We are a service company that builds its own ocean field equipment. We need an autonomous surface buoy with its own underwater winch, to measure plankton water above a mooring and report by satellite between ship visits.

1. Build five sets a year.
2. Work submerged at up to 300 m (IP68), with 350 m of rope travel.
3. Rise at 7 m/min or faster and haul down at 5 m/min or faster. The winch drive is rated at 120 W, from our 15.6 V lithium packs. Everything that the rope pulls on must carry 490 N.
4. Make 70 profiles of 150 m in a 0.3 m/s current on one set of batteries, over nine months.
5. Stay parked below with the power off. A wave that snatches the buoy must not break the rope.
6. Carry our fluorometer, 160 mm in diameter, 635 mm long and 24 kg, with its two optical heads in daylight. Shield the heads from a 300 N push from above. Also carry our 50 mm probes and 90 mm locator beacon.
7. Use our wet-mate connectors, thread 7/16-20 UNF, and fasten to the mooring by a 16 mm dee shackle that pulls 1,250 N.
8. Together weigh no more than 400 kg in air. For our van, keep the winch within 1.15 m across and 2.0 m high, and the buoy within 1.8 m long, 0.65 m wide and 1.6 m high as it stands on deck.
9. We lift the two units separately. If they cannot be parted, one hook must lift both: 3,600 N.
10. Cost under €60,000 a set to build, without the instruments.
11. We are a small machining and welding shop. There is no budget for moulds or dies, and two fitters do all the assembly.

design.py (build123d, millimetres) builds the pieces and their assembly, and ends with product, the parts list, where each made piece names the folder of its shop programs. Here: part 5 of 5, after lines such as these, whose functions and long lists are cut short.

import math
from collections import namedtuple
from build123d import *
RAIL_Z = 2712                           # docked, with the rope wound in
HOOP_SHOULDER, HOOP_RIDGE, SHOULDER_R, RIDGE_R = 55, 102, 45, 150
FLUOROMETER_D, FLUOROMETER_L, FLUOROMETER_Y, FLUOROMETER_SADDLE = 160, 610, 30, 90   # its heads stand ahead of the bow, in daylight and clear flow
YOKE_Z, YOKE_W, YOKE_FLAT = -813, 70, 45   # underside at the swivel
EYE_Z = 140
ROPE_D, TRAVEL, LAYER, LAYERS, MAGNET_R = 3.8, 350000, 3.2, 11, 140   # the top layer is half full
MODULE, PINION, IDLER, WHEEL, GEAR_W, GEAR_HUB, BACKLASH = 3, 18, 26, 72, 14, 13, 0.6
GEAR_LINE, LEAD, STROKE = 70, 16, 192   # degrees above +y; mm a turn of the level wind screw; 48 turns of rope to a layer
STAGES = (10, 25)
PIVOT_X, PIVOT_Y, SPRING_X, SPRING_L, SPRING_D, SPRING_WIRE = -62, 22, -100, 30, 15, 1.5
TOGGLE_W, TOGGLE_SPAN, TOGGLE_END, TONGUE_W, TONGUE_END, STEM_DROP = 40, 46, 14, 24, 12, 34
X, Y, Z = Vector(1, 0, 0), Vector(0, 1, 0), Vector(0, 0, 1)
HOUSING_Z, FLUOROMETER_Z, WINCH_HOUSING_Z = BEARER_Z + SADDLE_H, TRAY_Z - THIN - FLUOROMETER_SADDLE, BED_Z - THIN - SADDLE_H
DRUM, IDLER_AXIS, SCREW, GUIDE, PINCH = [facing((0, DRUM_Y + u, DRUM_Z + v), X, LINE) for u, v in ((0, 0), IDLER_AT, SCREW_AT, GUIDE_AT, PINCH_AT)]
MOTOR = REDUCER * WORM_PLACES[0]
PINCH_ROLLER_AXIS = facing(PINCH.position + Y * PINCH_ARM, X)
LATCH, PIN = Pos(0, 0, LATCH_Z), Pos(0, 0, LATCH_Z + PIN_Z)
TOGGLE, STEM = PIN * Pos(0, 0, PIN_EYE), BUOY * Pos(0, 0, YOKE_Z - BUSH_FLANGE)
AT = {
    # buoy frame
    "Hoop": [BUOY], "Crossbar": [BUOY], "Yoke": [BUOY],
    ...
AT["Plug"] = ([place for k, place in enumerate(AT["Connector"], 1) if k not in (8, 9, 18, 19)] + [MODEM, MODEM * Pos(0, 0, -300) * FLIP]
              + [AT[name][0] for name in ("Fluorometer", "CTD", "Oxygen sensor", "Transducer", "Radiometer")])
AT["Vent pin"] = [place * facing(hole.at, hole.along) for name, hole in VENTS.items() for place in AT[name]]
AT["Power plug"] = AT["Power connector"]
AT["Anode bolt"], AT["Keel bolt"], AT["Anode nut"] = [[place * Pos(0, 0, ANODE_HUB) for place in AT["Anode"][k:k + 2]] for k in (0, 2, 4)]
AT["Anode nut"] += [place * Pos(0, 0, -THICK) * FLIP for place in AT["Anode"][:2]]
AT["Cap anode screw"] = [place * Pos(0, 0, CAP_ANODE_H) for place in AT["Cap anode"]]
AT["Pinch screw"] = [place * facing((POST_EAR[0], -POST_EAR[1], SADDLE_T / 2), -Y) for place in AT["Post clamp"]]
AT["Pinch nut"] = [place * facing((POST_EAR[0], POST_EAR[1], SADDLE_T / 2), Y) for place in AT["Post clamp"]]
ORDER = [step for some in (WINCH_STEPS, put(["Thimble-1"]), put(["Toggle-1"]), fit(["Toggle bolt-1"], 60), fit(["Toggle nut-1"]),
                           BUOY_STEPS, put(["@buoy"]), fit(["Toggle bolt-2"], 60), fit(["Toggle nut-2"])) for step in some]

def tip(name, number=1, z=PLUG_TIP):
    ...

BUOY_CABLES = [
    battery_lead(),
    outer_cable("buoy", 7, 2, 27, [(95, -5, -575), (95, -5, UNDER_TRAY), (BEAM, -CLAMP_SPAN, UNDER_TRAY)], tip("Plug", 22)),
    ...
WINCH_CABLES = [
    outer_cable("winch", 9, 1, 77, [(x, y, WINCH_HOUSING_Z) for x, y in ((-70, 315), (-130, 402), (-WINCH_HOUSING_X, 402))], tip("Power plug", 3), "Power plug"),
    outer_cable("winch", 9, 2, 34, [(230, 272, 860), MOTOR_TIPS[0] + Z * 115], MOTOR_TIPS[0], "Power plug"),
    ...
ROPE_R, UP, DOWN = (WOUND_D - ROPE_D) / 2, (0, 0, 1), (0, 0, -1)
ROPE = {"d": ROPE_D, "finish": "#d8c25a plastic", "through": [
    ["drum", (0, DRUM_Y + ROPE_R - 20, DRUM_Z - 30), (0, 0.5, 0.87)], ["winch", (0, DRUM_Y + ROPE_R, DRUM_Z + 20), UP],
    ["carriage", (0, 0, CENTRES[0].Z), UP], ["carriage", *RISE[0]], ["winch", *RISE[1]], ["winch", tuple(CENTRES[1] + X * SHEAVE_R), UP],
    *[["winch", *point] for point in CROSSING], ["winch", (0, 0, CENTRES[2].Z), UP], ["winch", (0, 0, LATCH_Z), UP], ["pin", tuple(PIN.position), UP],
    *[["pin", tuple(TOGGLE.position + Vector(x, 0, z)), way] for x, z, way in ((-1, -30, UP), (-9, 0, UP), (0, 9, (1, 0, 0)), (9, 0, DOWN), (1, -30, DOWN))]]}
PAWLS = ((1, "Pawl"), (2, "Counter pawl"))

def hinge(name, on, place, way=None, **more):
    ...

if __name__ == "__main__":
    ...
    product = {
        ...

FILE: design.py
        "joints": [
            # The latch stays open while rope runs, so that it never touches a pawl.
            hinge("drum", "winch", DRUM, after={"latch": 90}),
            hinge("middle shaft", "winch", AT["Reducer middle shaft"][0]),
            hinge("rotor", "winch", MOTOR),
            hinge("idler", "winch", AT["Idler gear"][0]),
            hinge("level screw", "winch", SCREW),
            {"name": "traverse", "type": "slide", "on": "winch", "moves": "carriage", "at": tuple(SCREW.position), "axis": (1, 0, 0), "range": [-STROKE / 2, STROKE / 2]},
            hinge("pinch fork", "winch", PINCH, range=[0, 20], holds_by="load"),
            hinge("pinch roller", "pinch fork", PINCH_ROLLER_AXIS),
            *[hinge(f"sheave {k}", "carriage" if k == 1 else "winch", AT["Sheave"][k - 1]) for k in (1, 2, 3)],
            hinge("latch", "winch", AT["Latch cam"][0], range=[0, 90]),
            *[hinge(f"pawl {k}", "winch", AT[name][0], Z * (3 - 2 * k), range=[0, 8]) for k, name in PAWLS],
            hinge("shackle", "winch", AT["Shackle pin"][0], slack=True),
            # Under water the buoy lifts 78 N and keeps the rope taut, so it follows the drum; the drum never carries its weight.
            {"name": "rise", "type": "slide", "on": "winch", "moves": "pin", "at": tuple(PIN.position), "axis": (0, 0, 1), "range": [0, TRAVEL],
             "comes_out": True, "after": {"latch": 90}},
            # The buoy's lift holds it upright on the toggle. Docked, it can roll and pitch until a skid meets the winch's top.
            hinge("toggle", "pin", TOGGLE, Y, range=[-33.5, 33.5], holds_by="load"),
            hinge("stem", "toggle", TOGGLE * Pos(0, 0, TOGGLE_SPAN), X, range=[-22.5, 22.5], holds_by="load"),
            {"name": "heading", "type": "hinge", "on": "stem", "moves": "buoy", "at": (0, 0, RAIL_Z + YOKE_Z), "axis": (0, 0, 1), "holds_by": "load"},
        ],
        "stops": [{"joint": "rise", "at": 0, "between": ["Docking pin-1", "Funnel-1"]}],
        "couples": [
            {"follows": "middle shaft", "drive": "drum", "ratio": STAGES[1], "between": ["Reducer middle shaft-1", "Reducer wheel-1"], "unit": True},
            {"follows": "rotor", "drive": "middle shaft", "ratio": STAGES[0], "between": ["Reducer worm-1", "Reducer middle shaft-1"], "unit": True},
            {"follows": "idler", "drive": "drum", "ratio": -PINION / IDLER, "between": ["Idler gear-1", "Drum pinion-1"]},
            {"follows": "level screw", "drive": "idler", "ratio": -IDLER / WHEEL, "between": ["Screw gear-1", "Idler gear-1"]},
            {"follows": "traverse", "drive": "level screw", "ratio": LEAD / 360, "between": ["Level nut-1", "Level screw-1"], "unit": True},
            {"follows": "rise", "drive": "drum", "ratio": math.radians(ROPE_R), "cable": True},
        ],
        "followers": [{"joint": f"pawl {k}", "between": [f"{name}-1", "Latch cam-1"], "toward": -1} for k, name in PAWLS],
        "springs": [{"copy": "Latch spring-1", "from": ["pawl 2", tuple(tip("Latch spring", z=0))], "to": ["pawl 1", tuple(tip("Latch spring", z=SPRING_L))]}],
        # The level wind's gears pass only what moves the carriage: with the rope at 640 N and leaning 38 degrees, 390 N along the screw, or 5 N m on it and 46 N at the teeth.
        # The second worm locks itself, so there is no brake. Latch: 1 N m frees the pawls under the buoy's lift and 80 N of current, and opens each 7.3 against the 5 that it catches.
        "drives": [{"joint": "drum", "by": ["Stator-1", "Rotor-1"], "rated": 49, "peak": 65, "speed": 72, "brake": False},
                   {"joint": "latch", "by": ["Latch motor-1", "Latch motor shaft-1"], "rated": 2, "peak": 4, "speed": 60}],
        "tools": [{"on": "Fluorometer-1", "at": (0, FLUOROMETER_Y + FLUOROMETER_L, RAIL_Z + FLUOROMETER_Z), "payload_kg": 0}],   # the payload, 27 kg of instruments, is among the pieces
        "balances": True,   # it swims; buoy and winch go on deck apart, by hoop and lugs, with their arming plugs out, or by the hoop alone if the latch is dead
        # Rails:
        #   buoy 15.6 V 3 A    system pack -> centre port -> fuse and diode on the buoy board -> arming plug; switched from there to the CTD, oxygen sensor,
        #                      radiometer and light sensor (one port and cable each) and to the acoustic modem card, which drives the transducer
        #   buoy 31.2 V 1 A    fluorometer pack -> the same battery cable -> fuse and switch on the buoy board -> fluorometer
        #   buoy 5 V 2 A       converter on the buoy board, which the processor wakes -> serial ports; switched from there to the logger card,
        #                      and to the satellite modem card -> coax up the post
        #   winch 15.6 V 2 A   pack in the controller -> fuse and diode on the winch board -> arming plug; switched from there to the modem,
        #                      and to gate drivers, dock switch and the latch motor's bridge
        #   winch 15.6 V 15 A  two motor packs, in parallel behind their diodes -> power connectors of 19 A -> fuse -> three-phase bridge on the winch board -> header of 18 A -> power connectors -> motor.
        #                      A comparator cuts the bridge at 15 A, and a clamp diode takes the rotor's 1.2 J in braking. The Hall sensors have a cable of their own
        #   winch 5 V 0.5 A    converter on the winch board, which the processor wakes -> the motor's Hall sensors, drum sensor, load pin, current sense, serial ports
        #   both 5 V 50 mA     regulator -> processor and clock. Between profiles nothing else is on, and each unit takes 0.2 mA, or 1.8 Ah a year
        #   both 3 V 3 uA      CR2032 cell on the board -> clock, which so keeps its time for 8 years with the packs or the arming plug out
        # The motor packs give 144 of their 180 Ah at 4 C. With 0.09 N m of drag at the motor in oil, seal, iron and level wind, a profile of 150 m takes 1.65 Ah in still water,
        # 1.8 Ah in a current of 0.3 m/s and 2.7 Ah in 0.5 m/s: that is 87, 80 or 53 profiles.
        # The winch board reads both its batteries under load and counts the motor's charge; it opens the latch only with enough left to haul in the whole rope.
        # Each controller is set up and read out through its data port.
        # Stop: pulling an arming plug cuts that unit's system rail, and with it every gate driver.
        # By the drum's count the haul slows to 1 m/min over the last metre, so that the pin seats with 0.03 J. The load pin ends it there, the dock switch confirms it,
        # and the latch shuts. The load pin also ends the pay-out when the rope goes slack.
        # The beacon has its own battery. No wire runs between buoy and winch.
        "cables": [ROPE, *BUOY_CABLES, *WINCH_CABLES],
        "order": ORDER,
        "show": [{"move": {"latch": 90}, "seconds": 0.8}, {"move": {"drum": 400, "heading": 60}, "seconds": 2.2}, {"move": {"heading": -30}, "seconds": 1},
                 {"move": {"drum": 0, "heading": 0}, "seconds": 2.2}, {"move": {"latch": 0}, "seconds": 0.6}],
        "spec": {"grams": 135000 + 187000, "volts": 15.6, "watts": 120, "ip": 68,   # buoy and winch
                 "loads": [{"joint": "drum", "newton_metres": 49}, {"on": "Docking pin-1", "newtons": 490, "way": (0, 0, 1), "at": tuple(PIN.position)},
                           {"on": "Shackle pin-1", "newtons": 1250, "way": (0, 0, -1), "at": (0, 0, EYE_Z)},   # three times the lift of both
                           {"on": "Hoop-1", "newtons": 3600, "way": (0, 0, 1), "at": (0, 0, RAIL_Z + HOOP_RIDGE)}]},   # both, lifted while they are latched
    }
